# Slide-in mains power supply for a 1U PoE switch

**Who and why**
- Network operators run switches with two supply bays that share the load. A technician must change either supply while the switch runs, without tools.

**Goals**
- From 115 to 240 V mains: at least 700 W at 48 to 57 V for the ports, and 200 W at 12 V.
- Bridge a 20 ms mains gap at that load.
- Waste at most 125 W. Air enters from the aisle at up to 45 °C and leaves into the switch at most 20 K warmer.
- Release with one finger, at most 15 N, and never while the cord is plugged in.
- Two status lights; the cord is held tidy.
- At most 1.8 kg; at most 45 mm out of the switch, cord aside.

**Loads**
- 80 N pull on the handle, also while locked in.
- 50 N push or pull on plug or cord.

**Must fit**
- Bay: 95.5 wide, 42 high. The right wall stands back 2.5 over the first 42 mm, and has a window 48 to 68 mm in, 9 to 33 above the floor.
- Switch socket: takes a 1.6 mm board edge, 46 wide, keyed, starting 41.5 from the module's left side, underside 6 above the floor, tip 305 mm in.
- Cords: IEC 60320 C15, 12 A, plug bodies 24 to 29 wide, cord up to 8 mm.

**Safety**
- IEC 62368-1: reinforced insulation, 6.4 mm creepage from mains to outputs. Openings in the face 5 mm at most.
- The port supply withstands 1,500 V to earth.

**Business**
- 100,000 a year.
- Works cost below $80, with at most $8 for case and lock.
- We assemble and test electronics ourselves. Regional suppliers cast, mould, machine, laser-cut, stamp, extrude, plate, paint, print boards and wind coils.

**Design reasoning**

## What the brief fixes

I rate the outputs at 54 V, 14.5 A (783 W) and 12 V, 20 A (240 W), about 1,025 W together. This leaves something over for two modules that don't share evenly. With about 110 W lost, 115 V mains gives (1,025 + 110) / 115 = 9.9 A, within the cord's 12 A.

Carrying off 110 W at a rise of 15 K takes 110 / (1.2 × 1,005 × 15) = 0.006 m³/s, or 6 l/s. That air has to pass a case 41 mm high, so the fan comes first.

## A 40 mm fan in a 42 mm bay

A 40 mm fan between two 1 mm sheets is 42 mm high and would jam. I put 1 mm of steel under the fan and notch the cover round it. The module is then 41 mm high. The left wall stops short of the fan too, so the fan fills the rear left corner and leaves room beside it for the board's tongue.

| Choice | Taken | Alternative | Why it loses |
|---|---|---|---|
| Air | one two-stage fan, 40 × 56 | two 40 mm fans abreast | 95 − 80 leaves 15 mm for a 46 mm tongue |
| Case | 1 mm steel sheet | casting with 2 mm walls | 2 + 40 fills the bay |
| Sheet | 1 mm | 1.5 mm | the wrap is 2 × (95 + 41) × 296 mm; 0.5 mm more adds 0.32 kg, and 1.59 becomes 1.91 kg |
| Bus storage | two 25 mm cans, lying, and two of 18 mm, upright | one 35 mm can | only 32.4 mm lies between board and cover |
| Outputs | a converter for each rail | one transformer with two outputs | only one rail would be regulated directly |
| Lock | one leaf spring | lever, pin and coil spring | more pieces to buy and fit, against the $8 |

## Mains in front, outputs behind

The mains filter stands on a nose of the board, left of the inlet. Behind it come the capacitors, the primary heat sink and the boost choke. All three transformers straddle a line 184.5 mm behind the face, with their pin rows at least 16 mm apart. The copper is to keep 7.5 mm from mains to outputs.

The half bridges put 195 V on the transformers. Only one pair of their transistors is in the model yet; the second pair needs a place, and its loss has to be added to those below. 195 / 54 = 3.6, so the port transformer has 18 : 5 turns; 195 / 12 = 16, so the other has 32 : 2.

Two 470 µF and two 68 µF capacitors, 1,076 µF together, fall from 390 to 322 V in a mains gap: ½ × 1,076 µF × (390² − 322²) = 26.0 J. At 900 W and 95% converter efficiency that lasts 27 ms, and 22 ms with all four 20% low. The two large cans alone would last 24 ms, but only 19 ms when 20% low. The small ones stand in the free room right of the power devices.

The primary devices lose 16 + 12 + 5 + 12 = 45 W. Their sink is a comb with nine fins, 108 mm long, with about 0.034 m² of surface. I expect it to stand about 40 K above the air. The output sink is 34 mm of the same bar, so one extrusion die serves both.

The inrush thermistor, its relay and the relay's driver stand on a small card of their own. The relay can then be tested before the card is soldered in, at the cost of a header.

## A lock that the plug blocks

The leaf is 1 mm stainless steel, riveted in a pocket of the right wall. Two round hoods stand 1.7 mm proud of the wall. Their ramps rise at 7 degrees, so the bay pushes them in; their square mouths then catch the window's front edge. With 0.5 mm of side play, 1.2 to 1.7 mm stays engaged.

If someone pulls without releasing, the window pushes the hoods toward the rivets. The push lies outside the leaf's line at the rivets, so it turns the hoods outward, further into the window. Between hoods and rivets, the leaf's smallest section is beside its opening, 7.1 mm² and 1 mm thick. With both hoods bearing, the push lies up to 3.1 mm outside its middle, so the stress is at most 80 / 7.1 + 80 × 3.1 / (7.1 / 6) = 220 MPa, well below the yield of the hardened steel.

The leaf runs forward under a bulge of the front shell and ends in a grip beside the inlet. I estimate 5.5 mm of grip travel and up to 7 N to free the hoods. The grip's inner side is 14.9 mm from the plug's axis. A 29 mm plug leaves it 0.4 mm, and a 24 mm one 2.9 mm. So the cord should have to come out first; how far a plug can rock or be squeezed has yet to be added to the 2.9 mm.

## A handle that also carries the cord

The tray reaches 40.2 mm out of the switch. Its tail runs under the shell and is screwed to base and shell. At its window the floor keeps 92.8 − 52.5 = 40.3 mm of width: 80 / 40.3 = 2.0 MPa on average. Two tabs of the shell's face stand in slots of the tray and take the plug's push and pull.

The row of cord hooks is 47 mm wide and ends 1 mm left of a 29 mm plug. A row of 52 mm would reach 4 mm under the plug, and would stop a body that isn't well rounded at its lower left corner.

## How each piece is made

At 100,000 a year, dies and moulds pay for themselves across the case.

| Piece | Material | Process and what it asks |
|---|---|---|
| Base, cover | galvanised steel DX51D, 1 mm | progressive die; one thickness; in the cover, countersinks 0.65 deep |
| Side panel | steel DC01, 1 mm | blanked, pressed, pierced, zinc plated; separate from the base so that the pocket can be drawn |
| Front shell, pull tray | steel DC01, 1 mm | progressive die, black powder; 0.1 mm a face for paint, bare earth points |
| Latch | stainless 420, 1 mm | formed soft, then hardened to 46 HRC and polished |
| Cord hooks, latch grip | PC-ABS V0 | moulded; draft, and pegs to stake |
| Heat sinks | aluminium 6063-T6 | extruded, sawn, drilled, tapped |
| Liners | PC V0, 0.25 mm | steel-rule die |
| Labels | PET | steel-rule die |
| Main board, two cards | FR4, 1.6 mm | etched, assembled, soldered |

The inlet, fan, lights, wound parts, capacitors, semiconductors, headers, rivets, clinched parts and screws are bought. Case screws are flush M3, because the case slides in a bay.

## Assembly, with the grip after the shell

1. Press standoffs and earth stud into the base; stick in the liner.
2. Screw the power devices to the sinks and the sinks to the board, then solder devices, wound parts, capacitors and cards.
3. Screw in the board, then the fan.
4. Rivet the latch to the side panel, and screw the panel to the base.
5. Nut the earth lead, then slide the shell, with inlet and lights, over the leaf.
6. Stake on the grip. At 14.6 mm it can't pass the shell's 14 mm slot.
7. Stake the hooks to the tray and screw on the tray.
8. Fit the cover, test, label.

## Check against the brief

| Target | Verdict |
|---|---|
| Change while the switch runs, no tools | latch and tray need no tools; the circuits that share the load and part a dead output from the bus aren't in the model yet, and have to be designed |
| 700 W and 200 W, 48 to 57 V | rated 783 W at 54 V and 240 W, which needs the second pair of transistors; to be tested |
| 20 ms gap | not surely met: 27 ms nominal, 22 ms with capacitors 20% low, but 20.4 ms if the gap starts at the lowest point of the bus ripple; the tolerance of the 390 V has to be worked in, and capacitance added if it falls short |
| 125 W waste, 20 K rise, 45 °C air | 110 W and 15 K estimated, to be worked out again with the second pair of transistors; to be tested |
| Release within 15 N | up to 7 N estimated; to be tested |
| No release with the cord in | the plug leaves 2.9 mm at most, of about 5.5 needed, or 3.9 with the side play taken up; to be tested |
| Lights, tidy cord | met: two lights; 8.5 mm of height under the side hooks, for a cord of up to 8 mm |
| 1.8 kg | 1.59 kg as drawn; the second pair of transistors, load-sharing circuits, relay, filter and output capacitors, small parts, silicone and latch screen must fit in the other 0.21 kg, and have to be added up |
| 45 mm out | met, 40.2 mm |
| 80 N pull | about 2 MPa on average in the tray's floor and 220 in the leaf; hoods, rivets and screws to be tested |
| 50 N on plug or cord | to be tested |
| Bay and socket | met: 95 × 41 body; 46 mm tongue ending at 305 mm |
| C15 cords, bodies 24 to 29 wide | as drawn, a 29 mm body passes 1 mm from the hooks and 0.4 mm from the grip; the tolerances of leaf, shell, inlet and plug have to be summed against that 0.4 mm |
| Creepage, 1,500 V | to be tested |
| Face openings 5 mm | vents met, 3.5 mm across corners; missed at the latch slot, which leaves about 7.5 × 14 mm beside the leaf |
| $80, and $8 for case and lock | not costed, which needs suppliers' quotes before release; served by stamped sheet, the one-piece spring and the shared extrusion |

Other weak spots:
- The latch slot would let a probe in beside the leaf. It needs a plastic screen behind it that passes nothing over 5 mm and leaves the leaf its travel; that adds a piece to the $8. The leaf sweeps most of the slot, so a flat screen would stand in its way. It has to be a sleeve round the leaf, about 33 mm deep, from the face to the front edge of the latch pocket. Its fixing and a new way for the earth lead, which now runs there, have to be worked out.
- There is one fan. If its speed signal stops, the module switches both outputs off and leaves the load to its partner.

The model below still lacks the screen, the second pair of transistors, and the circuits that share the load and part a dead output from the bus. They answer needs of the brief, so they hold up the release.

design.py (build123d, millimetres) builds the pieces and their assembly, and ends with product, the parts list, where each made piece names the folder of its shop programs. Its other words: bodies: what moves as one, the first standing still; joins: how the copies of a body hold; joints: a tree, each at 0 in the pose drawn; stops: copies that meet at the end of a range; cables: drawn only; order: each copy with the way it comes from, and how far; show: about six seconds of the product at work; part_of: the larger machine; limbs: a latch, tab or flap that bends as part of its piece; yearly: how many are made in a year; spec: the ratings, loads, sizes and flows of such a product; tools: tool points with their payload. Part 1 of 2:

FILE: design.py
"""Hot-swap 1025 W AC supply for a PoE switch. x across, y from the inlet face to the rear, z up."""
from math import radians, sin, tan

from build123d import *


# Case
WIDTH, LENGTH, HEIGHT = 95, 296, 41
SIDE, MID = WIDTH / 2, HEIGHT / 2
T, R, GAP = 1, 1, 0.2  # sheet, inside bend radius, seams
BEND, JOGGLE = T + R, T / tan(radians(30))
SHELL_L, SHELL_R, SHELL_NOTCH, SHELL_NOTCH_Z, BULGE, BULGE_FLAT, BULGE_FOOT = 40.5, 0.5, 3, (5, 36), 1.5, 14.5, 21
CASE_Y = SHELL_L + GAP
FLANGE_X, SLITS_Y, SLIT_W, SLIT_Z, SKIRT_STEP_Z = 34, (82.5, 259.5, 276), 1.2, 37.5, 22
LIP_H, LAP_X, LAP_Y, TONGUE_X, TONGUE_Y = 11, 36, 30, (-41.5, 30), 6  # laps of base, side panel and tray
REAR_GAP, POE_GAP = 0.5, 1.6  # the rear wall closes round the board; it keeps further from the 54 V copper, for 1500 V
PAINT = 0.1  # room for powder on each face
COVER_LABEL, COVER_LABEL_AT, TRAY_LABEL, TRAY_LABELS_X, LABEL_T = (53, 75), (-17.5, 142), (28, 5), (-31.2, -2.2), 0.1

# Screws: M3 with undercut flush heads; all machine screws carry a locking patch
HEAD_D, SINK_HOLE, COLLAR_H, CLINCH_HOLE = 5.5, 4.2, 1.1, 4.2
SIDE_SCREW_Z, SHELL_SCREW_Y, SHELL_SCREW = 5.4, 19, (38.5, 7.5)
COVER_SCREWS = [(41.5, 75.5), (41.5, 268)]
WALL_SCREWS_Y = (60, 140, 220)  # left wall
PANEL_SCREWS = [(41, y) for y in (48, 181, 280)]  # underside
TRAY_SCREWS, EARTH_STUD = [(-29, 23), (12, 21)], (23, 21)

# Face
HEX_AF, HEX_PITCH, HEX_FIRST, HEX_COUNT, SLOT_X, SLOT_H = 3, (4, 3.6), (-46.5, 3.85), (24, 10), 39.5, 14
LIGHTS_X, LIGHT_Z, LIGHT_HOLE, LIGHT_RING, LEGEND_Z = (-35, -15), 32.6, 4.6, 6.2, 34.4
INLET_X, INLET_Z, INLET_FLANGE, INLET_BODY, INLET_PROUD = 21.5, 21.3, (31, 25), (27.5, 20), 3
INLET_RECESS, INLET_DEPTH, INLET_PINS = (24.25, 16.3), 17, [(-7, -2, 12), (7, -2, 12), (0, 2, 15)]  # IEC 60320 C16: x, z and length of line, neutral and earth
FACE_TABS_X, FACE_TAB_W = (INLET_X - 10, INLET_X + 10), 6  # in slots of the tray, against the plug's push and pull

# Latch and its pocket
LEAF_T, LEAF_R, LEAF_ROOT, LEAF_END, LEAF_LEAN = 1, 1.5, 98, 114.5, 0.83
ROOT_W, WAIST_Y, WAIST_W, CATCH_W, NECK_W, TANG_W = 11, 66.5, 19, 21.6, 11, 9
CATCH_Y, CATCH_Z, CATCH_R, CATCH_H, CATCH_ROOT, CATCH_RAMP, CATCH_TOE = 48.5, 8.3, 2.3, 1.9, 0.5, 7, 3
CATCH_DRAW = 1.6  # each shoulder of the blank draws in so far as its hood is formed
LEAF_WINDOW_Y, LEAF_WINDOW_W, BEAD_Y, BEAD_R, BEAD_H = (83, 95.5), (6.5, 4), (6, 53), 3, 0.7
RIVETS_Y, RIVET_HOLE = (102, 111), 3.1
POCKET_Y, POCKET_W, POCKET_DEPTH, POCKET_FLARE, POCKET_DIVE, POCKET_WALL = (34, 116.6), 15.6, 1.9, 7.5, 3.3, 58  # its depth under the leaf
RELIEFS, RELIEF_HOLE = [(POCKET_Y[1], MID + way * 6) for way in (1, -1)], 1.6
DIAMOND, DIAMOND_R, DIAMOND_Y, DIAMOND_PITCH = (15, 4.6), 0.4, 48, (11.2, 3)
GRIP_X, GRIP_Y, GRIP_W, GRIP_L, GRIP_H, GRIP_NOSE, GRIP_STEP = 36.4, -8, 11.2, 13.8, 14.6, 5.5, 0.7
GRIP_RIBS, GRIP_RIB_H = [(-12.6, 2.2), (-9, 1.6), (-6.2, 1.6), (-2.5, 3.2)], 1.4  # y and width of each
GRIP_WALL, SHUT_OFF, TANG_X, TANG_L, JOG_Y = 2, 4, 44, 11.3, (-4.9, -7.6)
GRIP_PEGS_Y, GRIP_PEG, GRIP_PEG_HEAD, GRIP_PEG_H = (-4.2, -8.6), 2, 3.5, 1
LATCH_SWING = 2.9  # degrees; the leaf bends, and frees its catches after 5.5 of 8.7 mm at the grip

# Tray and cord hooks
TRAY_L, RIM_H, RIM_NOTCH, HEM_L, WINDOW_X, WINDOW_Y, WINDOW, WINDOW_EAR = 40.2, 5.3, 2.8, 5, -17, -14.5, (52.5, 13), 3
HOOK_X, HOOK_Y, HOOK_W, HOOK_L, HOOK_H, HOOK_R, HOOK_NOSE = -17.5, -34, 47, 24.5, 11.8, 1.2, 2.5  # ends 1 mm left of a 29 mm plug
HOOK_WALL, HOOK_FLOOR, HOOK_LIP, HOOK_MID, HOOK_TOP_L, HOOK_POST, DRAFT = 1.8, 1.5, 7.5, 11, 12, 3.5, 0.7
HOOK_PEGS, HOOK_PEG, HOOK_PEG_HEAD, HOOK_PEG_L = [(k * (HOOK_W / 2 - 4.5), 7.5) for k in (-1, 0, 1)], 3, 4.5, 1.45

# Fan: 40 mm ribbed frame, holes of 3.5, 32 apart
FAN, FAN_L, FAN_HOLES, FAN_HOLE, FAN_BORE, FAN_HUB, ROTOR_L = 40, 56, 32, 3.5, 37.6, 20, 20
FAN_X, FAN_Y, FAN_Z = -SIDE + FAN / 2, LENGTH - T - FAN_L, T + FAN / 2
FAN_SCREW_D, GUARD_D, GUARD_AF, GUARD_NOTCH = 4.2, 37, 4.3, (24, 1)  # the guard's cells are 5 across their corners

# Boards, heat sinks and power parts
BOARD_T, BOARD_Z, BOARD_X, BOARD_Y, NOSE = 1.6, 6, (-42.5, 43.5), (7.5, 293), (6, 26.5)  # the mains filter stands on the nose, left of the inlet
FINGERS_X, FINGERS_Y, FINGER_PITCH, KEY_W, LEAD_IN = (-6, 40), 305, 2.54, 2, 2
KEY_X = sum(FINGERS_X) / 2 - 2 * FINGER_PITCH  # a slot that keys the socket, and parts 54 V from 12 V
DECK, BARRIER_Y = BOARD_Z + BOARD_T, 184.5
STANDOFFS, NOSE_STANDOFF = [(27.5, 72), (27.5, 141), (-17.8, 97), (-38.3, 163), (-8, 207), (20, 278)], (-36, 12)
LINER_T, LINER_X, LINER_Y, LINER_H, VENT_LINER = 0.25, (-43.2, 32), (33, 236), 38, (63, 34)
SINK_H, SPINE, FIN_L, FIN_T, FINS, FIN_PITCH, FOOT_TAP = 29.5, 6, 14, 1, 9, 3.3, 7
LEAD_X, LEAD_PITCH, TAB_T, DEVICE_HOLE_Z, BRIDGE_HOLE_Z = 3, 5.45, 3.2, 20.8, 17.4  # the holes run out between fins
PRIMARY_SINK_AT, PRIMARY_SINK_L, PRIMARY_FEET = Pos(7, 112, DECK), 108, (-17.5, 37.7)  # 0.034 m2 for 45 W
PRIMARY_SEATS = {"D1": (-38.5, BRIDGE_HOLE_Z), "SW1": (-17.5, BRIDGE_HOLE_Z), **{ref: (-3.5 + 16.5 * k, DEVICE_HOLE_Z) for k, ref in enumerate(("Q1", "D2", "Q2", "Q3"))}}
OUTPUT_SINK_AT, OUTPUT_SINK_L, OUTPUT_FEET = Location((-32, 220, DECK), 180), 34, (-11, 5.5)
OUTPUT_SEATS = {"D10": (8.5, DEVICE_HOLE_Z), "D11": (-8.5, DEVICE_HOLE_Z)}
CHOKE_D, FILTER_CHOKE_W, BOOST_CHOKE_W, BULK_D, BULK_L, BULK_X = 27, 16, 28, 25, 55, -30.2
CARD_L, INRUSH_L, CARD_H, CARD_LIFT, CARD_X, CARD_PIN_Z, HEADER_PITCH = 58, 32, 27, 1.5, 2.5, 2.5, 2.54
HEADER_PINS = [(0, (k - 10.5) * HEADER_PITCH) for k in range(22) if k not in (12, 15, 18)]  # gaps round the 400 V pins
INRUSH_PINS = [(x, (5 - k) * HEADER_PITCH) for k in (0, 1, 3, 4, 9, 10) for x in (0, -HEADER_PITCH)]  # four pins each way for the line; the neutral track passes in the wide gap
DEVICE_PINS = [(LEAD_X, k * LEAD_PITCH) for k in (-1, 0, 1)]
BRIDGE_PINS, THERMOSTAT_PINS = [(LEAD_X, y) for y in (-12.5, -2.5, 5, 12.5)], [(LEAD_X, y) for y in (-2.54, 2.54)]  # GBJ, back to the sink: + ~ ~ - from the left
CHOKE_PINS = lambda width: [(x, way * (width / 2 - 3)) for x in (-7.5, 7.5) for way in (-1, 1)]
BULK_PINS = [(5, 0), (-5, 0)]
RESERVE_D, RESERVE_L, RESERVE_PINS = 18, 25, [(3.75, 0), (-3.75, 0)]
POE_CORE, POE_PINS = (35, 26, 29), [(7.5, -16), (-7.5, -16), (-8.5, 16), (0, 16), (8.5, 16)]
SYSTEM_CORE, SYSTEM_PINS = (27, 19, 25), [(5, -13), (-5, -13), (-9, 13), (9, 13), (0, 13)]
STANDBY_CORE, STANDBY_PINS = (16, 12, 15), [(x, -8) for x in (-6, -2, 2, 6)] + [(-4, 8), (4, 8)]
MAINS_PLUG, MAINS_PITCH, FAN_PLUG, LIGHT_PLUGS, PLUG_PITCH, LED_PINS = (22.5, 51), 7.5, (18, 258), [(33, 219), (33, 227)], 2, (-1.25, 1.25)
SOLDERED = {  # reference: place, pins, hole
    **{ref: (PRIMARY_SINK_AT * Pos(0, y), {"D1": BRIDGE_PINS, "SW1": THERMOSTAT_PINS}.get(ref, DEVICE_PINS), 1.6) for ref, (y, _) in PRIMARY_SEATS.items()},
    **{ref: (OUTPUT_SINK_AT * Pos(0, y), DEVICE_PINS, 1.6) for ref, (y, _) in OUTPUT_SEATS.items()},
    "L1": (Pos(-29, 27, DECK), CHOKE_PINS(FILTER_CHOKE_W), 1.6),
    "L2": (Pos(28, 97, DECK), CHOKE_PINS(BOOST_CHOKE_W), 1.6),
    "C5": (Pos(BULK_X, 94.5, DECK), BULK_PINS, 1.6),
    "C6": (Location((BULK_X, 99.5, DECK), 180), BULK_PINS, 1.6),
    "C7": (Pos(24.5, 124, DECK), RESERVE_PINS, 1),
    "C8": (Pos(24.5, 157, DECK), RESERVE_PINS, 1),
    "T1": (Pos(-24.5, BARRIER_Y, DECK), POE_PINS, 2.4),
    "T2": (Pos(13.5, BARRIER_Y, DECK), SYSTEM_PINS, 2.4),
    "T3": (Pos(35.8, BARRIER_Y, DECK), STANDBY_PINS, 1),
    "J2": (Pos(38, 144.8, DECK), HEADER_PINS, 1),
    "J4": (Location((-0.4, 41.3, DECK), 180), INRUSH_PINS, 1),
}
AT = {ref: place for ref, (place, _, _) in SOLDERED.items()}
ON_HEADER = Location(Plane((CARD_X + BOARD_T, 0, CARD_LIFT), (0, -1, 0), (-1, 0, 0)))
SINK_FEET = [at * Pos(-SPINE / 2, y, -BOARD_T) for at, feet in ((PRIMARY_SINK_AT, PRIMARY_FEET), (OUTPUT_SINK_AT, OUTPUT_FEET)) for y in feet]

UP, DOWN = (Align.CENTER, Align.CENTER, Align.MIN), (Align.CENTER, Align.CENTER, Align.MAX)
RIGHT, FACE = Plane.YZ.offset(SIDE), Plane.XZ
LEAF_X = SIDE - POCKET_DEPTH + LEAF_T / 2
LEAN = tan(radians(LEAF_LEAN))
LEAF_PLANE = Plane((LEAF_X + LEAF_ROOT * LEAN, 0, MID), (-LEAN, 1, 0), (1, LEAN, 0)).offset(LEAF_T / 2)


def on_top(x, y, sunk=0):
    return Location((x, y, HEIGHT - sunk))


def on_bottom(x, y, sunk=0):
    return Location((x, y, sunk), (180, 0, 0))


def on_side(way, y, z=SIDE_SCREW_Z, sunk=0):
    return Location((way * (SIDE - sunk), y, z), (0, way * 90, 0))


def on_rear(x, z):
    return Location((x, LENGTH, z), (-90, 0, 0))


def on_face(x, z, proud=0):
    return Location((x, -proud, z), (90, 0, 0))


FAN_SCREWS = [on_rear(FAN_X + p.position.X, FAN_Z + p.position.Y) for p in GridLocations(FAN_HOLES, FAN_HOLES, 2, 2)]
PEG_SINKS = [on_bottom(HOOK_X + x, HOOK_Y + y) for x, y in HOOK_PEGS]
BASE_COLLARS = [on_side(-1, y, sunk=T) for y in WALL_SCREWS_Y] + [on_bottom(*p, T) for p in PANEL_SCREWS + TRAY_SCREWS]
TRAY_COLLARS = [on_side(way, SHELL_SCREW_Y, sunk=T + PAINT) for way in (1, -1)]
TRAY_SINKS = [on_bottom(*p) for p in TRAY_SCREWS]
PANEL_SINKS = [on_bottom(*p) for p in PANEL_SCREWS]
SHELL_SINKS = [on_top(*SHELL_SCREW)] + [on_side(way, SHELL_SCREW_Y) for way in (1, -1)]
COVER_SINKS = [on_top(*p) for p in COVER_SCREWS] + [on_side(-1, y) for y in WALL_SCREWS_Y]
DIAMOND_CORNERS = [(DIAMOND[0] / 2, 0), (0, DIAMOND[1] / 2), (-DIAMOND[0] / 2, 0), (0, -DIAMOND[1] / 2)]
DIAMONDS = [(DIAMOND_Y + i * DIAMOND_PITCH[0], MID + k * DIAMOND_PITCH[1]) for i in range(4) for k in range(i % 2 - 5, 6, 2) if (i, k) != (3, 4)]


def rounded(points, radii):
    """Lines through the points, with an arc at each corner."""
    points = [Vector(p) for p in points]
    start = points[0]
    for before, corner, after, radius in zip(points, points[1:], points[2:], radii):
        way_in, way_out = (corner - before).normalized(), (after - corner).normalized()
        setback = radius * tan(radians(way_in.get_angle(way_out) / 2))
        Line(start, corner - way_in * setback)
        start = corner + way_out * setback
        TangentArc(corner - way_in * setback, start, tangent=way_in)
    Line(start, points[-1])


def folded(axis, start, end, points, t=T, r=R):
    """Sheet bent along a centre line that lies across the axis, from start to end along it."""
    plane = {"x": Plane.YZ.offset(start), "y": Plane.XZ.offset(-end), "z": Plane.XY.offset(start)}[axis]
    with BuildPart() as sheet:
        with BuildSketch(plane):
            with BuildLine():
                rounded(points, [r + t / 2] * len(points))
            trace(line_width=t)
        extrude(amount=end - start, dir=plane.z_dir)
    return sheet.part


def block(x0, x1, y0, y1, z0, z1, mode=Mode.ADD):
    with Locations((x0, y0, z0)):
        Box(x1 - x0, y1 - y0, z1 - z0, align=Align.MIN, mode=mode)


def patch(u0, u1, v0, v1, mode=Mode.ADD):
    with Locations((u0, v0)):
        Rectangle(u1 - u0, v1 - v0, align=Align.MIN, mode=mode)


def holes(places, d, depth=T):
    with Locations(*places):
        Cylinder(d / 2, depth, align=DOWN, mode=Mode.SUBTRACT)


def countersinks(places, head=HEAD_D, hole=SINK_HOLE):
    holes(places, hole)
    with Locations(*places):
        Cone(hole / 2, head / 2, (head - hole) / 2, align=DOWN, mode=Mode.SUBTRACT)


def collars(places):
    """Extruded and tapped M3: four threads, which bear over twice the screw's preload of 1 kN."""
    with Locations(*places):
        Cylinder((3 + T) / 2, T + COLLAR_H, align=DOWN)
    holes(places, 3, T + COLLAR_H)


def fan_guard():
    pitch = GUARD_AF + T
    with BuildSketch() as cells:
        with Locations(*[((i + k % 2 / 2) * pitch, k * pitch * sin(radians(60))) for i in range(-4, 5) for k in range(-3, 4)]):
            RegularPolygon(GUARD_AF / 2, 6, major_radius=False, rotation=30)
        Circle(GUARD_D / 2, mode=Mode.INTERSECT)
    return [f for f in cells.faces() if f.area > 4]


def make_base():
    """Floor with the left lip, the fan plate, a rear lip under the board's tongue, and joggled laps for side panel and tray."""
    root, rear, low, high, lip = LAP_Y + 3, BOARD_Y[1], T / 2, 1.5 * T, BOARD_Z - REAR_GAP
    with BuildPart() as base:
        add(folded("y", LAP_Y, FAN_Y - 2, [(-SIDE + high, LIP_H), (-SIDE + high, low), (0, low)]))
        add(folded("y", LAP_Y, rear, [(-SIDE + 4, low), (LAP_X - 1 - JOGGLE, low), (LAP_X - 1, high), (SIDE - BEND - GAP, high)]))
        block(LAP_X, SIDE - T - GAP, LAP_Y, SHELL_L, T, 2 * T)  # closes the floor ahead of the side panel
        block(TONGUE_X[0] - SLIT_W, TONGUE_X[1] + SLIT_W, 0, root, 0, T, Mode.SUBTRACT)
        add(folded("x", *TONGUE_X, [(TONGUE_Y, high), (LAP_Y + 0.7, high), (LAP_Y + 0.7 + JOGGLE, low), (root + 1, low)]))
        add(folded("x", -SIDE, -SIDE + FAN, [(FAN_Y, low), (LENGTH - low, low), (LENGTH - low, HEIGHT)], r=0.8))
        add(folded("x", -SIDE + FAN + 1.5, LAP_X - 4, [(rear - 1, low), (LENGTH - low, low), (LENGTH - low, lip)], r=0.8))
        block(0, SIDE - T - GAP, LENGTH - T, LENGTH, BEND, lip)
        block(-SIDE + FAN + 1, KEY_X, LENGTH - T, LENGTH, BOARD_Z - POE_GAP, lip, Mode.SUBTRACT)
        with BuildSketch(FACE.offset(-LENGTH).shift_origin((FAN_X, LENGTH, FAN_Z))):
            add(fan_guard())
            with Locations((0, FAN / 2)):
                Rectangle(GUARD_NOTCH[0], 2 * GUARD_NOTCH[1])
        extrude(amount=T, mode=Mode.SUBTRACT)
        holes(FAN_SCREWS, FAN_SCREW_D + GAP)
        collars(BASE_COLLARS)
        holes([Pos(*p, T) for p in STANDOFFS] + [Pos(*NOSE_STANDOFF, 2 * T)], CLINCH_HOLE)
        holes([Pos(*EARTH_STUD, 2 * T)], 4)
    return base.part


def pocket(y, inset=0):
    """Its depth, and half its width at the mouth and on the floor."""
    depth = POCKET_DEPTH + (LEAF_ROOT - y) * tan(radians(POCKET_DIVE))
    mouth = POCKET_W / 2 + (LEAF_ROOT - y) * tan(radians(POCKET_FLARE)) + inset * tan(radians(POCKET_WALL / 2))
    return depth, mouth, mouth - depth / tan(radians(POCKET_WALL))


def panel_section(y, inset):
    """Section of the room inside the side panel's outer skin (inset 0) or inner skin (inset T)."""
    (depth, mouth, floor), x, top = pocket(y, inset), SIDE - inset, HEIGHT - T - inset
    with BuildSketch(FACE.offset(-y)) as section:
        with BuildLine():
            rounded([(FLANGE_X, inset), (x, inset), (x, MID - mouth), (x - depth, MID - floor), (x - depth, MID + floor), (x, MID + mouth), (x, top), (FLANGE_X, top)],
                    [BEND - inset, BEND - inset, R + inset, R + inset, BEND - inset, BEND - inset])
            Line((FLANGE_X, top), (FLANGE_X, inset))
        make_face()
    return section.sketch.face()


def panel_room(inset):
    front, root, ramp = panel_section(POCKET_Y[0], inset), panel_section(LEAF_ROOT, inset), POCKET_Y[1] + inset * 0.3
    with BuildPart() as room:
        loft([front, root], ruled=True)
        extrude(front, POCKET_Y[0] - T - GAP, dir=(0, -1, 0))
        extrude(root, LENGTH - T - GAP - LEAF_ROOT, dir=(0, 1, 0))
        with BuildSketch(Plane.XY.offset(MID)):  # the pocket runs out
            x = SIDE - inset
            Polygon((x - 3, ramp - 2), (x - 3, LENGTH - T - GAP), (x, LENGTH - T - GAP), (x, ramp + 2), align=None)
        extrude(amount=POCKET_W - 3, both=True)
    return room.part


def make_side_panel():
    """Right wall with the latch pocket; a piece of its own because the pocket is pressed across the floor's bend"""
    low, high = SHELL_NOTCH_Z
    with BuildPart() as panel:
        add(panel_room(0))
        add(panel_room(T), mode=Mode.SUBTRACT)
        with BuildSketch(RIGHT):
            Polygon((0, -1), (CASE_Y, -1), (CASE_Y, low + 2), (POCKET_Y[0], low + 5), (POCKET_Y[0], high - 5), (CASE_Y, high - 2), (CASE_Y, HEIGHT - 2 * T), (0, HEIGHT - 2 * T), align=None)
            patch(LENGTH - BEND - GAP, LENGTH, HEIGHT - T - BEND, HEIGHT)
        extrude(amount=-WIDTH / 2, mode=Mode.SUBTRACT)
        with BuildSketch(RIGHT) as vents:
            with Locations(*DIAMONDS):
                Polygon(*DIAMOND_CORNERS)
            fillet(vents.vertices(), DIAMOND_R)
            with Locations(*[(y, MID) for y in RIVETS_Y]):
                Circle(RIVET_HOLE / 2)
            with Locations(*RELIEFS):
                Circle(RELIEF_HOLE / 2)
        extrude(amount=-10, mode=Mode.SUBTRACT)
        block(SIDE - BEND - GAP, SIDE, 0, CASE_Y, MID + 10, HEIGHT, Mode.SUBTRACT)
        block(0, SIDE, 0, BEND + GAP, 0, HEIGHT, Mode.SUBTRACT)
        block(0, LAP_X, 0, LENGTH, 0, T, Mode.SUBTRACT)
        for y in SLITS_Y:
            block(0, SIDE, y - SLIT_W / 2, y + SLIT_W / 2, SLIT_Z, HEIGHT, Mode.SUBTRACT)
        holes([on_top(*p, T) for p in COVER_SCREWS + [SHELL_SCREW]], CLINCH_HOLE)
        countersinks(PANEL_SINKS)
    return panel.part

def make_cover():
    """Top, left wall and rear skirt, notched round the fan."""
    z, edge, notch = HEIGHT - T / 2, SIDE - 0.7, -SIDE + FAN + GAP
    with BuildPart() as cover:
        add(folded("y", CASE_Y, FAN_Y - 0.5, [(-SIDE + T / 2, 0), (-SIDE + T / 2, z), (edge, z)]))
        add(folded("x", notch, edge, [(FAN_Y - 1, z), (LENGTH - T / 2, z), (LENGTH - T / 2, BOARD_Z - REAR_GAP + GAP)]))
        block(-SIDE, FINGERS_X[1] + REAR_GAP, LENGTH - T, LENGTH, 0, DECK + REAR_GAP, Mode.SUBTRACT)
        block(-SIDE, KEY_X, LENGTH - T, LENGTH, 0, DECK + POE_GAP, Mode.SUBTRACT)
        block(edge, SIDE, LENGTH - T, LENGTH, SKIRT_STEP_Z, HEIGHT - BEND - 0.5)
        block(notch, notch + 1, FAN_Y - 0.5, FAN_Y + 14, MID, HEIGHT, Mode.SUBTRACT)
        countersinks(COVER_SINKS)
    return cover.part

def honeycomb():
    with BuildSketch() as vents:
        with Locations(*[(HEX_FIRST[0] + (i + k % 2 / 2) * HEX_PITCH[0], HEX_FIRST[1] + k * HEX_PITCH[1]) for i in range(HEX_COUNT[0]) for k in range(HEX_COUNT[1])]):
            RegularPolygon(HEX_AF / 2, 6, major_radius=False, rotation=30)
        patch(-SIDE + 1.3, SIDE - 2, 0, HEIGHT, Mode.INTERSECT)
        with Locations((-SIDE, 0), (SIDE, 0)):
            Rectangle(2 * (RIM_NOTCH + 1.2), 2 * (RIM_H + 1.4), mode=Mode.SUBTRACT)
        patch(SLOT_X - 3, SIDE, MID - SLOT_H / 2 - 1.2, MID + SLOT_H / 2 + 1.2, Mode.SUBTRACT)
        patch(INLET_X - INLET_FLANGE[0] / 2, INLET_X + INLET_FLANGE[0] / 2, INLET_Z - INLET_BODY[1] / 2 - 1.5, HEIGHT, Mode.SUBTRACT)
        for x in LIGHTS_X:
            patch(x - 3.5, x + 4, LEGEND_Z, HEIGHT, Mode.SUBTRACT)
            with Locations((x, LIGHT_Z)):
                Rectangle(LIGHT_HOLE + 2.2, LIGHT_HOLE + 2.2, mode=Mode.SUBTRACT)
    return [f for f in vents.faces() if f.area > 2.6]


def make_front_shell():
    """Black hood with tight bends and closed corners: honeycomb face, a side bulged over the latch, and a lap under the cover."""
    x, z, back, bend, (low, high) = SIDE - T / 2, HEIGHT - T / 2, T + 0.1, T + SHELL_R, SHELL_NOTCH_Z
    bulge = [(x, MID + BULGE_FOOT / 2), (x + BULGE, MID + BULGE_FLAT / 2), (x + BULGE, MID - BULGE_FLAT / 2), (x, MID - BULGE_FOOT / 2)]
    with BuildPart() as shell:
        add(folded("y", back, SHELL_L, [(-x, 0), (-x, z), (x, z), *bulge, (x, 0)], r=SHELL_R))
        block(-SIDE, SIDE, 0, bend, HEIGHT - bend, HEIGHT, Mode.SUBTRACT)
        with BuildSketch(RIGHT):
            Polygon((SHELL_L, low), (SHELL_L, high), (SHELL_L - SHELL_NOTCH, high - 1), (SHELL_L - SHELL_NOTCH, low + 3), align=None)
        extrude(amount=3, both=True, mode=Mode.SUBTRACT)
        add(folded("x", -SIDE + bend, SIDE - bend, [(BEND, z), (T / 2, z), (T / 2, T + 0.1)], r=SHELL_R))
        block(-SIDE + GAP, SIDE - GAP, 0, T, T + 0.1, HEIGHT - bend)
        for tab in FACE_TABS_X:
            block(tab - FACE_TAB_W / 2, tab + FACE_TAB_W / 2, 0, T, 0.1, 2 * T)
        lap = SHELL_L - JOGGLE - 0.6
        block(-SIDE + 3, FLANGE_X - 1, lap - 1, SHELL_L, MID, HEIGHT, Mode.SUBTRACT)
        add(folded("x", -SIDE + 4.2, FLANGE_X - 2.2, [(lap - 2, z), (lap, z), (lap + JOGGLE, z - T), (SHELL_L + 5, z - T)]))
        countersinks(SHELL_SINKS)
        with BuildSketch(FACE):
            add(honeycomb())
            patch(SLOT_X, SIDE, MID - SLOT_H / 2, MID + SLOT_H / 2)
            with Locations((-SIDE, 0), (SIDE, 0)):  # the tray's rims pass here
                Rectangle(2 * RIM_NOTCH, 2 * (RIM_H + GAP))
            with Locations((INLET_X, INLET_Z)):
                RectangleRounded(INLET_BODY[0] + GAP, INLET_BODY[1] + GAP, 1)
            with Locations(*[(x, LIGHT_Z) for x in LIGHTS_X]):
                Circle(LIGHT_HOLE / 2)
        extrude(amount=-T, mode=Mode.SUBTRACT)
    return shell.part


def make_tray():
    """Pull tray with rims and a hemmed front; its tail closes the underside of the shell."""
    x, z, hem, tail_h = SIDE - 1.5 * T - PAINT, T / 2, -TRAY_L + 0.6, LIP_H - 1
    with BuildPart() as tray:
        add(folded("y", -TRAY_L, LAP_Y - GAP, [(-x, tail_h), (-x, z), (x, z), (x, tail_h)]))  # the tail
        block(-SIDE, SIDE, -TRAY_L, SHELL_SCREW_Y - 6, RIM_H, tail_h, Mode.SUBTRACT)
        fillet(tray.edges().filter_by(Axis.X).group_by(Axis.Y)[0].group_by(Axis.Z)[-1], 2)
        block(-SIDE + 3.5, SIDE - 3.5, -TRAY_L, hem + 2.5, 0, T, Mode.SUBTRACT)
        with BuildSketch(Plane.YZ):
            with Locations((hem + 10, 1.5 * T)):
                SlotOverall(20, 3 * T)
                SlotOverall(20 - 2 * T, T, mode=Mode.SUBTRACT)
            patch(hem + HEM_L, 0, 0, 3 * T, Mode.SUBTRACT)
        extrude(amount=SIDE - 4.7, both=True)
        with BuildSketch() as window:  # the cord hooks' walls close its sides
            with Locations((HOOK_X, WINDOW_Y)):
                Rectangle(HOOK_W + 2 * GAP, WINDOW[1])
            with Locations((WINDOW_X, WINDOW_Y + (WINDOW[1] - WINDOW_EAR) / 2)):
                Rectangle(WINDOW[0], WINDOW_EAR)
            fillet(window.vertices(), 0.6)
        extrude(amount=T, mode=Mode.SUBTRACT)
        with Locations(*[(x, T / 2) for x in FACE_TABS_X]):
            Box(FACE_TAB_W + 4 * GAP, T + 3 * GAP, T, align=UP, mode=Mode.SUBTRACT)
        countersinks(TRAY_SINKS)
        countersinks(PEG_SINKS, HOOK_PEG_HEAD, HOOK_PEG + GAP)
        collars(TRAY_COLLARS)
    return tray.part


def make_cord_hooks(staked=True):
    """Two lipped side hooks and an overhanging middle one on a floor; keys in the tray's window take the pull, and pegs, staked flush, hold it down."""
    x, floor_l = HOOK_W / 2, WINDOW_Y - WINDOW[1] / 2 - HOOK_Y
    with BuildPart() as noses:
        for middle, width, crown in ((HOOK_LIP / 2 - x, HOOK_LIP, 1.5), (0, HOOK_MID, HOOK_NOSE), (x - HOOK_LIP / 2, HOOK_LIP, 1.5)):
            with BuildSketch(Plane.YZ.offset(middle)) as nose:
                patch(0, 4 * HOOK_NOSE, -4, HOOK_H)
                fillet(nose.vertices().group_by(Axis.X)[0], crown)
            post = extrude(amount=width / 2, both=True, mode=Mode.PRIVATE)
            add(post.fillet(HOOK_R, [e for face in post.faces().filter_by(Axis.X) for e in face.edges() if e.center().Y < 4 * HOOK_NOSE - 1]))
        block(HOOK_R - x, x - HOOK_R, 0, HOOK_L, 0, HOOK_FLOOR)
        block(HOOK_R - x, x - HOOK_R, HOOK_R, HOOK_L, 0, HOOK_H / 2)
    with BuildSketch(FACE.offset(-HOOK_NOSE)) as section:
        patch(-x, x, -1, HOOK_H)
        patch(-x + HOOK_WALL, x - HOOK_WALL, HOOK_FLOOR, HOOK_H - HOOK_WALL, Mode.SUBTRACT)
        patch(-x + HOOK_LIP, x - HOOK_LIP, HOOK_FLOOR, HOOK_H, Mode.SUBTRACT)
        patch(-HOOK_MID / 2, HOOK_MID / 2, 0, HOOK_H)
        fillet([v for v in section.vertices() if v.Y > 0 and not (v.Y < HOOK_H - 1 and abs(v.X) == x - HOOK_LIP)], HOOK_R)
    with BuildPart() as hooks:
        extrude(section.sketch, HOOK_NOSE)
        add(noses, mode=Mode.INTERSECT)
        extrude(section.sketch, HOOK_NOSE - HOOK_L, taper=DRAFT)
        with BuildSketch(Plane.YZ) as side:
            Polygon((-1, 0), (HOOK_L, 0), (HOOK_L - 0.6, 1.4), (18.4, 1.5), (HOOK_TOP_L + 0.4, 7.6), (HOOK_TOP_L, HOOK_H + 0.1), (-1, HOOK_H + 0.1), align=None)
            fillet(side.vertices().group_by(Axis.Y)[-1].sort_by(Axis.X)[-1], HOOK_R)
        extrude(amount=x + 1, both=True, mode=Mode.INTERSECT)
        with BuildSketch(Plane.YZ) as throat:
            Polygon((HOOK_POST, HOOK_FLOOR - 0.1), (HOOK_L, HOOK_FLOOR - 0.4), (HOOK_L, HOOK_H), (HOOK_TOP_L + 0.5, HOOK_H - 0.8), (HOOK_POST, 6), align=None)
            fillet(throat.vertices().group_by(Axis.X)[0], HOOK_R)
        extrude(amount=HOOK_MID / 2 + 2, both=True, mode=Mode.SUBTRACT)
        with BuildSketch(FACE.offset(-HOOK_NOSE)) as hollow:  # the middle hook is cored from behind
            patch(HOOK_WALL - HOOK_MID / 2, HOOK_MID / 2 - HOOK_WALL, HOOK_FLOOR, HOOK_H - HOOK_WALL)
            fillet(hollow.vertices(), HOOK_R)
        extrude(amount=-HOOK_TOP_L, taper=-DRAFT, mode=Mode.SUBTRACT)
        block(-x + HOOK_WALL, x - HOOK_WALL, floor_l, HOOK_L, 0, HOOK_H / 2, Mode.SUBTRACT)
        for way in (1, -1):
            with Locations((way * (x - 0.9), floor_l + 3.2, 0)):
                Box(1.1, 6, T - 0.1, align=DOWN)
        with Locations(*HOOK_PEGS):
            Cylinder(HOOK_PEG / 2, T if staked else HOOK_PEG_L, align=DOWN)
            if staked:
                with Locations((0, 0, -T)):
                    Cone(HOOK_PEG_HEAD / 2, HOOK_PEG / 2, (HOOK_PEG_HEAD - HOOK_PEG) / 2, align=UP)
    return hooks.part


def leaf_strip():
    """The leaf before its catches and bead are formed and its edges cut."""
    jog_x = LEAF_X + (LEAF_ROOT - JOG_Y[0]) * LEAN
    line = [(LEAF_X, LEAF_END + 3), (LEAF_X, LEAF_ROOT), (jog_x, JOG_Y[0]), (TANG_X, JOG_Y[1]), (TANG_X, GRIP_Y - TANG_L - 3)]
    return folded("z", MID - CATCH_W, MID + CATCH_W, line, LEAF_T, LEAF_R)


def hoods(inset):
    """Both catches, inside their outer skin (inset 0) or inner skin (inset LEAF_T): round, open to the front, and running out into the leaf as ramps."""
    with BuildPart() as hood:
        block(-3, 20, -5, 5, -8, -inset)
        with Locations(Location((0, 0, CATCH_H - CATCH_R), (0, 90 + CATCH_RAMP, 0))):
            Cylinder(CATCH_R - inset, 50)
        block(-3, 20, -5, 5, -8, 5, Mode.INTERSECT)
        fillet(hood.edges().filter_by(GeomType.ELLIPSE).filter_by_position(Axis.Z, -inset - 0.01, 0.01 - inset), CATCH_ROOT + inset)
        block(-3, 20, -5, 5, -8, -inset, Mode.SUBTRACT)
    return [LEAF_PLANE.location * Location((CATCH_Y, way * CATCH_Z, 0), -way * CATCH_TOE) * hood.part for way in (1, -1)]


def bead(inset):
    """Round groove along the neck, as deep as the outer skin (inset 0) or the inner one sinks."""
    with BuildPart() as groove:
        with BuildSketch(), Locations((sum(BEAD_Y) / 2, 0)):
            SlotCenterToCenter(BEAD_Y[1] - BEAD_Y[0], 2 * (BEAD_R + inset))
            split(bisect_by=Plane.XZ)
        revolve(axis=Axis.X)
        split(bisect_by=Plane.XY.offset(BEAD_H - BEAD_R - inset), keep=Keep.BOTTOM)
    return LEAF_PLANE.location * Pos(0, 0, BEAD_R - BEAD_H) * groove.part


def make_latch(formed=True):
    """Leaf spring with two hooded catches on its shoulders, a bead along its neck and a tang for the grip."""
    tip, step = GRIP_Y - TANG_L, JOG_Y[1] + 0.4
    edge = [(LEAF_END, ROOT_W), (LEAF_ROOT - 2, ROOT_W), (WAIST_Y, WAIST_W), (CATCH_Y, CATCH_W + (0 if formed else 2 * CATCH_DRAW)), (CATCH_Y, NECK_W), (step, NECK_W), (step, TANG_W), (tip + 1, TANG_W), (tip, TANG_W - 1)]
    with BuildPart() as latch:
        add(leaf_strip())
        if formed:
            add([*hoods(0), bead(LEAF_T)])
            add([*hoods(LEAF_T), bead(0)], mode=Mode.SUBTRACT)
        with BuildSketch(RIGHT.shift_origin((SIDE, 0, MID))):
            Polygon(*[(y, w / 2) for y, w in edge], *[(y, -w / 2) for y, w in edge[::-1]], align=None)
            (y0, y1), (w0, w1) = LEAF_WINDOW_Y, LEAF_WINDOW_W
            Polygon((y0, w0 / 2), (y0, -w0 / 2), (y1, -w1 / 2), (y1, w1 / 2), align=None, mode=Mode.SUBTRACT)
            with Locations(*[(y, 0) for y in RIVETS_Y]):
                Circle(RIVET_HOLE / 2, mode=Mode.SUBTRACT)
            with Locations(*[(GRIP_Y + y, 0) for y in GRIP_PEGS_Y]):
                Circle((GRIP_PEG + GAP) / 2, mode=Mode.SUBTRACT)
        extrude(amount=10, both=True, mode=Mode.INTERSECT)
    return latch.part


def make_latch_grip(staked=True):
    """Stepped cap with four ribs under the finger; it lies on the tang, and two pegs pass through that and are staked hot."""
    seat, face, half = TANG_X + LEAF_T / 2 - GRIP_X, GRIP_W - GRIP_RIB_H, GRIP_H / 2
    with BuildPart() as grip:
        with BuildSketch(Plane.YZ) as outline:
            patch(GRIP_NOSE - GRIP_L, 1, -half, half)
            patch(-GRIP_L, 1, GRIP_STEP - half, half - GRIP_STEP)
            fillet(outline.vertices().group_by(Axis.X)[0], 1.2)
            fillet([v for v in outline.vertices() if v.X < 0 and abs(v.Y) == half], 0.6)
        extrude(amount=GRIP_W, taper=DRAFT)
        with BuildSketch() as plan:
            Polygon((0, 0), (0, -GRIP_L - 1), (face, -GRIP_L - 1), (face, -face * tan(radians(SHUT_OFF))), align=None)
            for y, w in GRIP_RIBS:
                with Locations((face, y)):
                    Trapezoid(w, GRIP_RIB_H, 85, rotation=-90, align=(Align.CENTER, Align.MIN))
            fillet(plan.vertices().group_by(Axis.X)[-1], 0.6)
        extrude(amount=GRIP_H, both=True, mode=Mode.INTERSECT)
        with BuildSketch(Plane.YZ) as hollow:
            patch(GRIP_WALL - GRIP_L, 2, -TANG_W / 2 - 0.4, TANG_W / 2 + 0.4)
            fillet(hollow.vertices(), 0.8)
        extrude(amount=seat, taper=DRAFT, mode=Mode.SUBTRACT)
        with Locations(*[Location((seat, y, 0), (0, -90, 0)) for y in GRIP_PEGS_Y]):
            Cylinder(GRIP_PEG / 2, LEAF_T + (0 if staked else GRIP_PEG_H * (GRIP_PEG_HEAD / GRIP_PEG) ** 2), align=UP)
            if staked:
                with Locations((0, 0, LEAF_T)):
                    Cylinder(GRIP_PEG_HEAD / 2, GRIP_PEG_H, align=UP)
    return grip.part


def make_label(size, corner):
    with BuildPart() as label:
        with BuildSketch():
            RectangleRounded(*size, corner)
        extrude(amount=LABEL_T)
    return label.part


def make_cover_label():
    return make_label(COVER_LABEL, 3)


def make_tray_label():
    return make_label(TRAY_LABEL, 2)


def make_liner():
    """Insulating film under the board and up the left wall"""
    x, z = LINER_X[0] + LINER_T / 2, T + LINER_T / 2
    with BuildPart() as liner:
        add(folded("y", *LINER_Y, [(x, LINER_H), (x, z), (LINER_X[1], z)], LINER_T, 0.5))
        holes([Pos(*p, 2 * T) for p in STANDOFFS[:-1]], 4.6, 2 * T)
    return liner.part


def make_vent_liner():
    """Black film behind the diamonds, stuck to the back of the pocket."""
    with BuildPart() as liner:
        with BuildSketch():
            RectangleRounded(*VENT_LINER, 2, align=(Align.MAX, Align.CENTER))
        extrude(amount=LINER_T)
    return liner.part


def sink_section():
    """Extruded comb; the devices lie on x = 0"""
    with BuildSketch(FACE, mode=Mode.PRIVATE) as comb:
        patch(-SPINE, 0, 0, SINK_H)
        with Locations(*[(-SPINE, SINK_H - FIN_T / 2 - k * FIN_PITCH) for k in range(FINS)]):
            SlotOverall(2 * FIN_L, FIN_T)
        patch(0, FIN_L, 0, SINK_H, Mode.SUBTRACT)
    return comb.sketch


def heat_sink(length, seats, feet):
    with BuildPart() as sink:
        extrude(sink_section(), length / 2, both=True)
        holes([Location((0, y, z), (0, 90, 0)) for y, z in seats.values()], 3, SPINE)
        holes([on_bottom(-SPINE / 2, y) for y in feet], 3, FOOT_TAP)
    return sink.part


def make_primary_sink():
    return heat_sink(PRIMARY_SINK_L, PRIMARY_SEATS, PRIMARY_FEET)


def make_output_sink():
    return heat_sink(OUTPUT_SINK_L, OUTPUT_SEATS, OUTPUT_FEET)


def pins_of(ref):
    place, pins, _ = SOLDERED[ref]
    return [tuple((place * Pos(*p)).position)[:2] for p in pins]


KEY_SLOT = [(KEY_X + way * KEY_W / 2, y) for way in (1, -1) for y in (FINGERS_Y, LENGTH + 1)[::way]]
BOARD_OUTLINE = [(BOARD_X[0], BOARD_Y[0]), (NOSE[0], BOARD_Y[0]), NOSE, (FINGERS_X[1], NOSE[1]), (FINGERS_X[1], POCKET_Y[1]), (BOARD_X[1], POCKET_Y[1]), (BOARD_X[1], BOARD_Y[1]),
                 (FINGERS_X[1], BOARD_Y[1]), (FINGERS_X[1], FINGERS_Y - LEAD_IN), (FINGERS_X[1] - LEAD_IN, FINGERS_Y), *KEY_SLOT, (FINGERS_X[0] + LEAD_IN, FINGERS_Y),
                 (FINGERS_X[0], FINGERS_Y - LEAD_IN), (FINGERS_X[0], FAN_Y - 2), (BOARD_X[0], FAN_Y - 2)]


def make_main_board():
    """The tongue at the rear carries the output fingers"""
    with BuildPart() as board:
        with BuildSketch() as outline:
            Polygon(*BOARD_OUTLINE, align=None)
            fillet(outline.vertices(), 0.8)
        extrude(amount=BOARD_T)
        holes([Pos(*p, BOARD_T) for p in STANDOFFS + [NOSE_STANDOFF] + [tuple(f.position)[:2] for f in SINK_FEET]], 3.2, BOARD_T)
        for ref, (_, _, d) in SOLDERED.items():
            holes([Pos(*p, BOARD_T) for p in pins_of(ref)], d, BOARD_T)
    return board.part


def card_holes(pins):
    return [(-y, CARD_PIN_Z - x) for x, y in pins]


def upright_card(length, pins):
    with BuildPart() as card:
        with BuildSketch():
            RectangleRounded(length, CARD_H, 1, align=(Align.CENTER, Align.MIN))
        extrude(amount=BOARD_T)
        holes([Pos(*p, BOARD_T) for p in card_holes(pins)], 1, BOARD_T)
    return card.part


def make_control_card():
    """Carries the boost controller and both resonant controllers"""
    return upright_card(CARD_L, HEADER_PINS)


def make_inrush_card():
    """Carries the inrush thermistor, its relay and the relay's driver; apart from the main board, whose end test can't feed this coil"""
    return upright_card(INRUSH_L, INRUSH_PINS)


# Bought parts
def leads(pins, d, rise):
    """Round leads through the board, with a shoulder that stands on it."""
    with Locations(*pins):
        Cylinder(d / 2, BOARD_T + 1.2, align=DOWN)
        Cylinder(d / 2 + 0.4, rise, align=UP)

def make_device(width=15.5, height=24, hole_z=DEVICE_HOLE_Z, pins=DEVICE_PINS):
    """Fully insulated TO-3PF package, flat bridge or TO-220 thermostat; each lies on heat-sink grease."""
    with BuildPart() as device:
        block(0, TAB_T, -width / 2, width / 2, 3, 3 + height)
        block(0, 5, -width / 2, width / 2, 3, hole_z - 4)
        holes([Location((TAB_T, 0, hole_z), (0, 90, 0))], 3.4, TAB_T)
        leads(pins, 1.4, 3)
    return device.part


def make_choke(width):
    """Wound ring core, upright on a base."""
    with BuildPart() as choke:
        with BuildSketch(FACE), Locations((0, CHOKE_D / 2 + 2)):
            Circle(CHOKE_D / 2)
            Circle(5, mode=Mode.SUBTRACT)
        extrude(amount=width / 2, both=True)
        fillet(choke.edges().filter_by(GeomType.CIRCLE), 3)
        block(-10, 10, -width / 2, width / 2, 1, 3)
        leads(CHOKE_PINS(width), 1.4, 1)
    return choke.part

def make_bulk_capacitor():
    with BuildPart() as can:
        with BuildSketch(FACE.offset(2.5)), Locations((0, BULK_D / 2)):
            Circle(BULK_D / 2)
        extrude(amount=BULK_L)
        fillet(can.edges().filter_by(GeomType.CIRCLE), 1)
        leads(BULK_PINS, 1.4, BULK_D / 2)
        for x, _ in BULK_PINS:
            block(x - 1.1, x + 1.1, -3, 1.1, BULK_D / 2 - 0.5, BULK_D / 2 + 0.5)
    return can.part


def make_reserve_capacitor():
    """Upright can; two of them keep the bus up for 20 ms when all capacitors are 20% low."""
    with BuildPart() as can:
        with Locations((0, 0, 0.5)):
            Cylinder(RESERVE_D / 2, RESERVE_L, align=UP)
        fillet(can.edges().filter_by(GeomType.CIRCLE), 1)
        leads(RESERVE_PINS, 0.8, 1)
    return can.part


def make_transformer(core, pins, lead):
    """Ferrite frame round a winding, on a pinned base."""
    (w, l, h), leg, (x, y) = core, core[0] / 9, (max(p[k] for p in pins) + 2 for k in (0, 1))
    with BuildPart() as transformer:
        block(-w / 2, w / 2, -l / 2, l / 2, 2, h)
        block(leg - w / 2, w / 2 - leg, -l / 2, l / 2, 2 + leg, h - leg, Mode.SUBTRACT)
        with Locations((0, 0, 2 + leg)):
            Cylinder(w / 2 - leg - 0.5, h - 2 - 2 * leg, align=UP)
        block(-x, x, -y, y, 1, 3)
        leads(pins, lead, 1)
    return transformer.part


def make_card_header(pins):
    """Right-angle pin strip of one row or two."""
    (x0, *_), (y0, *_, y1) = (sorted(values) for values in zip(*pins))
    z = CARD_LIFT + CARD_PIN_Z
    with BuildPart() as header:
        block(x0 - 1.25, CARD_X, y0 - 1.25, y1 + 1.25, 0, z - x0 + 1.25)
        with Locations(*pins):
            Cylinder(0.4, BOARD_T + 1.2, align=DOWN)
        with Locations(*[Location((CARD_X, y, z - x), (0, 90, 0)) for x, y in pins]):
            Cylinder(0.4, BOARD_T + 1, align=UP)
    return header.part


def make_inlet():
    """IEC 60320 C16, snap-in."""
    floor, catch, (w, h) = INLET_PROUD - INLET_DEPTH, -T - 2 * PAINT, INLET_BODY
    with BuildPart() as inlet:
        with BuildSketch():
            RectangleRounded(*INLET_FLANGE, 1.5)
        extrude(amount=INLET_PROUD)
        fillet(inlet.faces().sort_by(Axis.Z)[-1].edges(), 0.6)
        with BuildSketch():
            RectangleRounded(w, h, 1)
        extrude(amount=floor - 3)
        with BuildSketch(Plane.YZ):
            Polygon((h / 2 + 0.6, catch), (h / 2, -5), (-h / 2, -5), (-h / 2 - 0.6, catch), align=None)
        extrude(amount=5, both=True)
        with BuildSketch(Plane.XY.offset(floor)) as recess:
            Rectangle(*INLET_RECESS)
            chamfer(recess.vertices().group_by(Axis.Y)[-1], 4.5)
            fillet(recess.vertices().group_by(Axis.Y)[0], 3)
            with Locations((0, -INLET_RECESS[1] / 2)):
                SlotOverall(6, 3, rotation=90, mode=Mode.SUBTRACT)
        extrude(amount=INLET_DEPTH, mode=Mode.SUBTRACT)
        for x, y, length in INLET_PINS:
            block(x - 1, x + 1, y - 2, y + 2, floor, floor + length)
            block(x - 0.4, x + 0.4, y - 2.4, y + 2.4, floor - 10, floor)
    return inlet.part


def make_light_holder():
    with BuildPart() as holder:
        with BuildSketch(FACE):
            r, catch = LIGHT_HOLE / 2 - PAINT, -T - 2 * PAINT
            Polygon((1.5, 1), (2.4, 1), (LIGHT_RING / 2, 0.4), (LIGHT_RING / 2, 0), (r, 0), (r, catch), (r + 0.4, catch), (r - 0.1, -2.6), (1.5, -2.6), align=None)
        revolve(axis=Axis.Z)
    return holder.part


def make_led():
    with BuildPart() as led:
        Cylinder(1.9, 1, align=UP)
        Cylinder(1.5, 5.16, align=UP)
        fillet(led.edges().sort_by(Axis.Z)[-1], 1.45)
        with Locations(*[(x, 0) for x in LED_PINS]):
            Box(0.5, 0.5, 4, align=DOWN)
    return led.part


def make_fan_frame():
    """Two stages with the motor between them; z runs from the rear face to the inlet."""
    half = FAN_L / 2
    with BuildPart() as frame:
        for z, depth in ((0, 5), (half - 5, 10), (FAN_L - 4, 4)):
            with BuildSketch(Plane.XY.offset(z)):
                RectangleRounded(FAN, FAN, 3)
            extrude(amount=depth)
        chamfer(frame.faces().sort_by(Axis.Z)[0].edges(), 0.7)
        with Locations((0, 0, 1)):
            Cylinder(FAN / 2 - 0.1, FAN_L - 1, align=UP)
        with BuildSketch(Plane.XY.offset(1)):
            RectangleRounded(FAN, FAN, 3)
            for angle in (0, 90):
                Rectangle(FAN, FAN - 8, rotation=angle, mode=Mode.SUBTRACT)
        extrude(amount=FAN_L - 1)
        with GridLocations(FAN_HOLES, FAN_HOLES, 2, 2):
            Cylinder(3.2, FAN_L, align=UP)
            Cylinder(FAN_HOLE / 2, FAN_L, align=UP, mode=Mode.SUBTRACT)
        Cylinder(FAN_BORE / 2, FAN_L, align=UP, mode=Mode.SUBTRACT)
        with Locations((0, 0, half)):
            Cylinder(FAN_HUB / 2, 8)
            for angle in (45, -45):
                Box(FAN, 1.5, 6, rotation=(0, 0, angle))
            Cylinder(1.55, 8, mode=Mode.SUBTRACT)
    return frame.part


def make_fan_rotor():
    with BuildPart() as rotor:
        with Locations(*[(0, 0, way * (4.5 + ROTOR_L / 2)) for way in (1, -1)]):
            Cylinder(FAN_HUB / 2, ROTOR_L)
            with PolarLocations(FAN_BORE / 4 + 3, 5):
                Box(14, 1, ROTOR_L, rotation=(35, 0, 0))
        Cylinder(FAN_BORE / 2 - 0.5, FAN_L, mode=Mode.INTERSECT)
        Cylinder(1.5, ROTOR_L)
    return rotor.part


def cross_recess(top, depth):
    with Locations((0, 0, top)):
        for angle in (0, 90):
            Box(3, 0.7, depth, rotation=(0, 0, angle), align=DOWN, mode=Mode.SUBTRACT)


def make_flush_screw(length):
    with BuildPart() as screw:
        Cone(HEAD_D / 2 - 0.8, HEAD_D / 2, 0.8, align=DOWN)
        Cylinder(1.5, length, align=DOWN)
        cross_recess(0, 0.7)
    return screw.part


def make_pan_screw(length, d=3, head=5.6, head_h=2.4):
    with BuildPart() as screw:
        Cylinder(head / 2, head_h, align=UP)
        fillet(screw.edges().sort_by(Axis.Z)[-1], head_h / 2)
        Cylinder(d / 2, length, align=DOWN)
        cross_recess(head_h, 1.4)
    return screw.part


def make_ring(outer, bore, height):
    with BuildPart() as ring:
        Cylinder(outer / 2, height, align=UP)
        Hole(bore / 2)
    return ring.part


def make_clinch_nut():
    with BuildPart() as nut:
        Cylinder(3.15, 1.5, align=UP)
        Cylinder(CLINCH_HOLE / 2, 0.9, align=DOWN)
        Hole(1.5)
    return nut.part


def make_rivet():
    """Tubular; its tail is rolled low, to keep over 2 mm from the boost choke behind it"""
    with BuildPart() as rivet:
        Cylinder(3, 0.9, align=UP)
        fillet(rivet.edges().sort_by(Axis.Z)[-1], 0.5)
        Cylinder(1.5, LEAF_T + T, align=DOWN)
        with Locations((0, 0, -LEAF_T - T)):
            Cylinder(2.25, 0.7, align=DOWN)
        Hole(0.9)
    return rivet.part


def make_stud():
    with BuildPart() as stud:
        Cylinder(2, 10, align=UP)
    return stud.part


def make_nut():
    with BuildPart() as nut:
        with BuildSketch():
            RegularPolygon(3.5, 6, major_radius=False)
            Circle(2, mode=Mode.SUBTRACT)
        extrude(amount=3.2)
    return nut.part


def make_earth_lug():
    with BuildPart() as lug:
        Cylinder(4, 0.8, align=UP)
        block(0, 7, -2, 2, 0, 0.8)
        block(7, 13, -2, 2, 0, 3.5)
        Hole(2.15)
    return lug.part


if __name__ == "__main__":
    flush, fan_screw, device, tray_label = make_flush_screw(4), make_pan_screw(13, FAN_SCREW_D, 8, 3.5), make_device(), make_tray_label()
    pan6, pan8, holder, led, rivet = make_pan_screw(6), make_pan_screw(8), make_light_holder(), make_led(), make_rivet()
    standoff, clinch_nut = make_ring(CLINCH_HOLE, 3, BOARD_Z), make_clinch_nut()
    fan = on_face(FAN_X, FAN_Z, -FAN_Y - FAN_L)
    earth = Pos(*EARTH_STUD, 2 * T)
    pocket_back = Location((SIDE - POCKET_DEPTH - T, LEAF_ROOT, MID), -POCKET_DIVE) * Location(Plane((0, -1, 0), (0, 1, 0), (-1, 0, 0)))
    seats = [at * Location((TAB_T, y, z), (0, 90, 0)) for at, some in ((PRIMARY_SINK_AT, PRIMARY_SEATS), (OUTPUT_SINK_AT, OUTPUT_SEATS)) for y, z in some.values()]
    assembly = Compound(children=[
        Location() * make_base(),  # Base-1
        Location() * make_side_panel(),  # Side panel-1
        Location() * make_cover(),  # Cover-1
        Location() * make_front_shell(),  # Front shell-1
        Location() * make_tray(),  # Pull tray-1
        Pos(HOOK_X, HOOK_Y, T) * make_cord_hooks(),  # Cord hooks-1
        Location() * make_latch(),  # Latch-1
        Pos(GRIP_X, GRIP_Y, MID) * make_latch_grip(),  # Latch grip-1
        *[on_side(1, y, MID, POCKET_DEPTH - LEAF_T) * rivet for y in RIVETS_Y],  # Rivet
        on_top(*COVER_LABEL_AT) * make_cover_label(),  # Cover label-1
        *[Pos(x, -4, T) * tray_label for x in TRAY_LABELS_X],  # Tray label
        Location() * make_liner(),  # Liner-1
        pocket_back * make_vent_liner(),  # Vent liner-1
        Pos(0, 0, BOARD_Z) * make_main_board(),  # Main board-1
        AT["J2"] * ON_HEADER * make_control_card(),  # Control card-1
        AT["J2"] * make_card_header(HEADER_PINS),  # Card header-1
        AT["J4"] * ON_HEADER * make_inrush_card(),  # Inrush card-1
        AT["J4"] * make_card_header(INRUSH_PINS),  # Inrush header-1
        PRIMARY_SINK_AT * make_primary_sink(),  # Primary heat sink-1
        OUTPUT_SINK_AT * make_output_sink(),  # Output heat sink-1
        AT["D1"] * make_device(30, 20, BRIDGE_HOLE_Z, BRIDGE_PINS),  # Bridge rectifier-1
        AT["SW1"] * make_device(10, 17.5, BRIDGE_HOLE_Z, THERMOSTAT_PINS),  # Thermostat-1
        AT["Q1"] * device,  # Boost MOSFET-1
        *[AT[ref] * device for ref in ("Q2", "Q3")],  # Power MOSFET
        AT["D2"] * device,  # Boost diode-1
        *[AT[ref] * device for ref in OUTPUT_SEATS],  # Output rectifier
        AT["L1"] * make_choke(FILTER_CHOKE_W),  # Filter choke-1
        AT["L2"] * make_choke(BOOST_CHOKE_W),  # Boost choke-1
        *[AT[ref] * make_bulk_capacitor() for ref in ("C5", "C6")],  # Bulk capacitor
        *[AT[ref] * make_reserve_capacitor() for ref in ("C7", "C8")],  # Reserve capacitor
        AT["T1"] * make_transformer(POE_CORE, POE_PINS, 2.2),  # Transformer-1
        AT["T2"] * make_transformer(SYSTEM_CORE, SYSTEM_PINS, 2.2),  # System transformer-1
        AT["T3"] * make_transformer(STANDBY_CORE, STANDBY_PINS, 0.8),  # Standby transformer-1
        on_face(INLET_X, INLET_Z) * make_inlet(),  # AC inlet-1
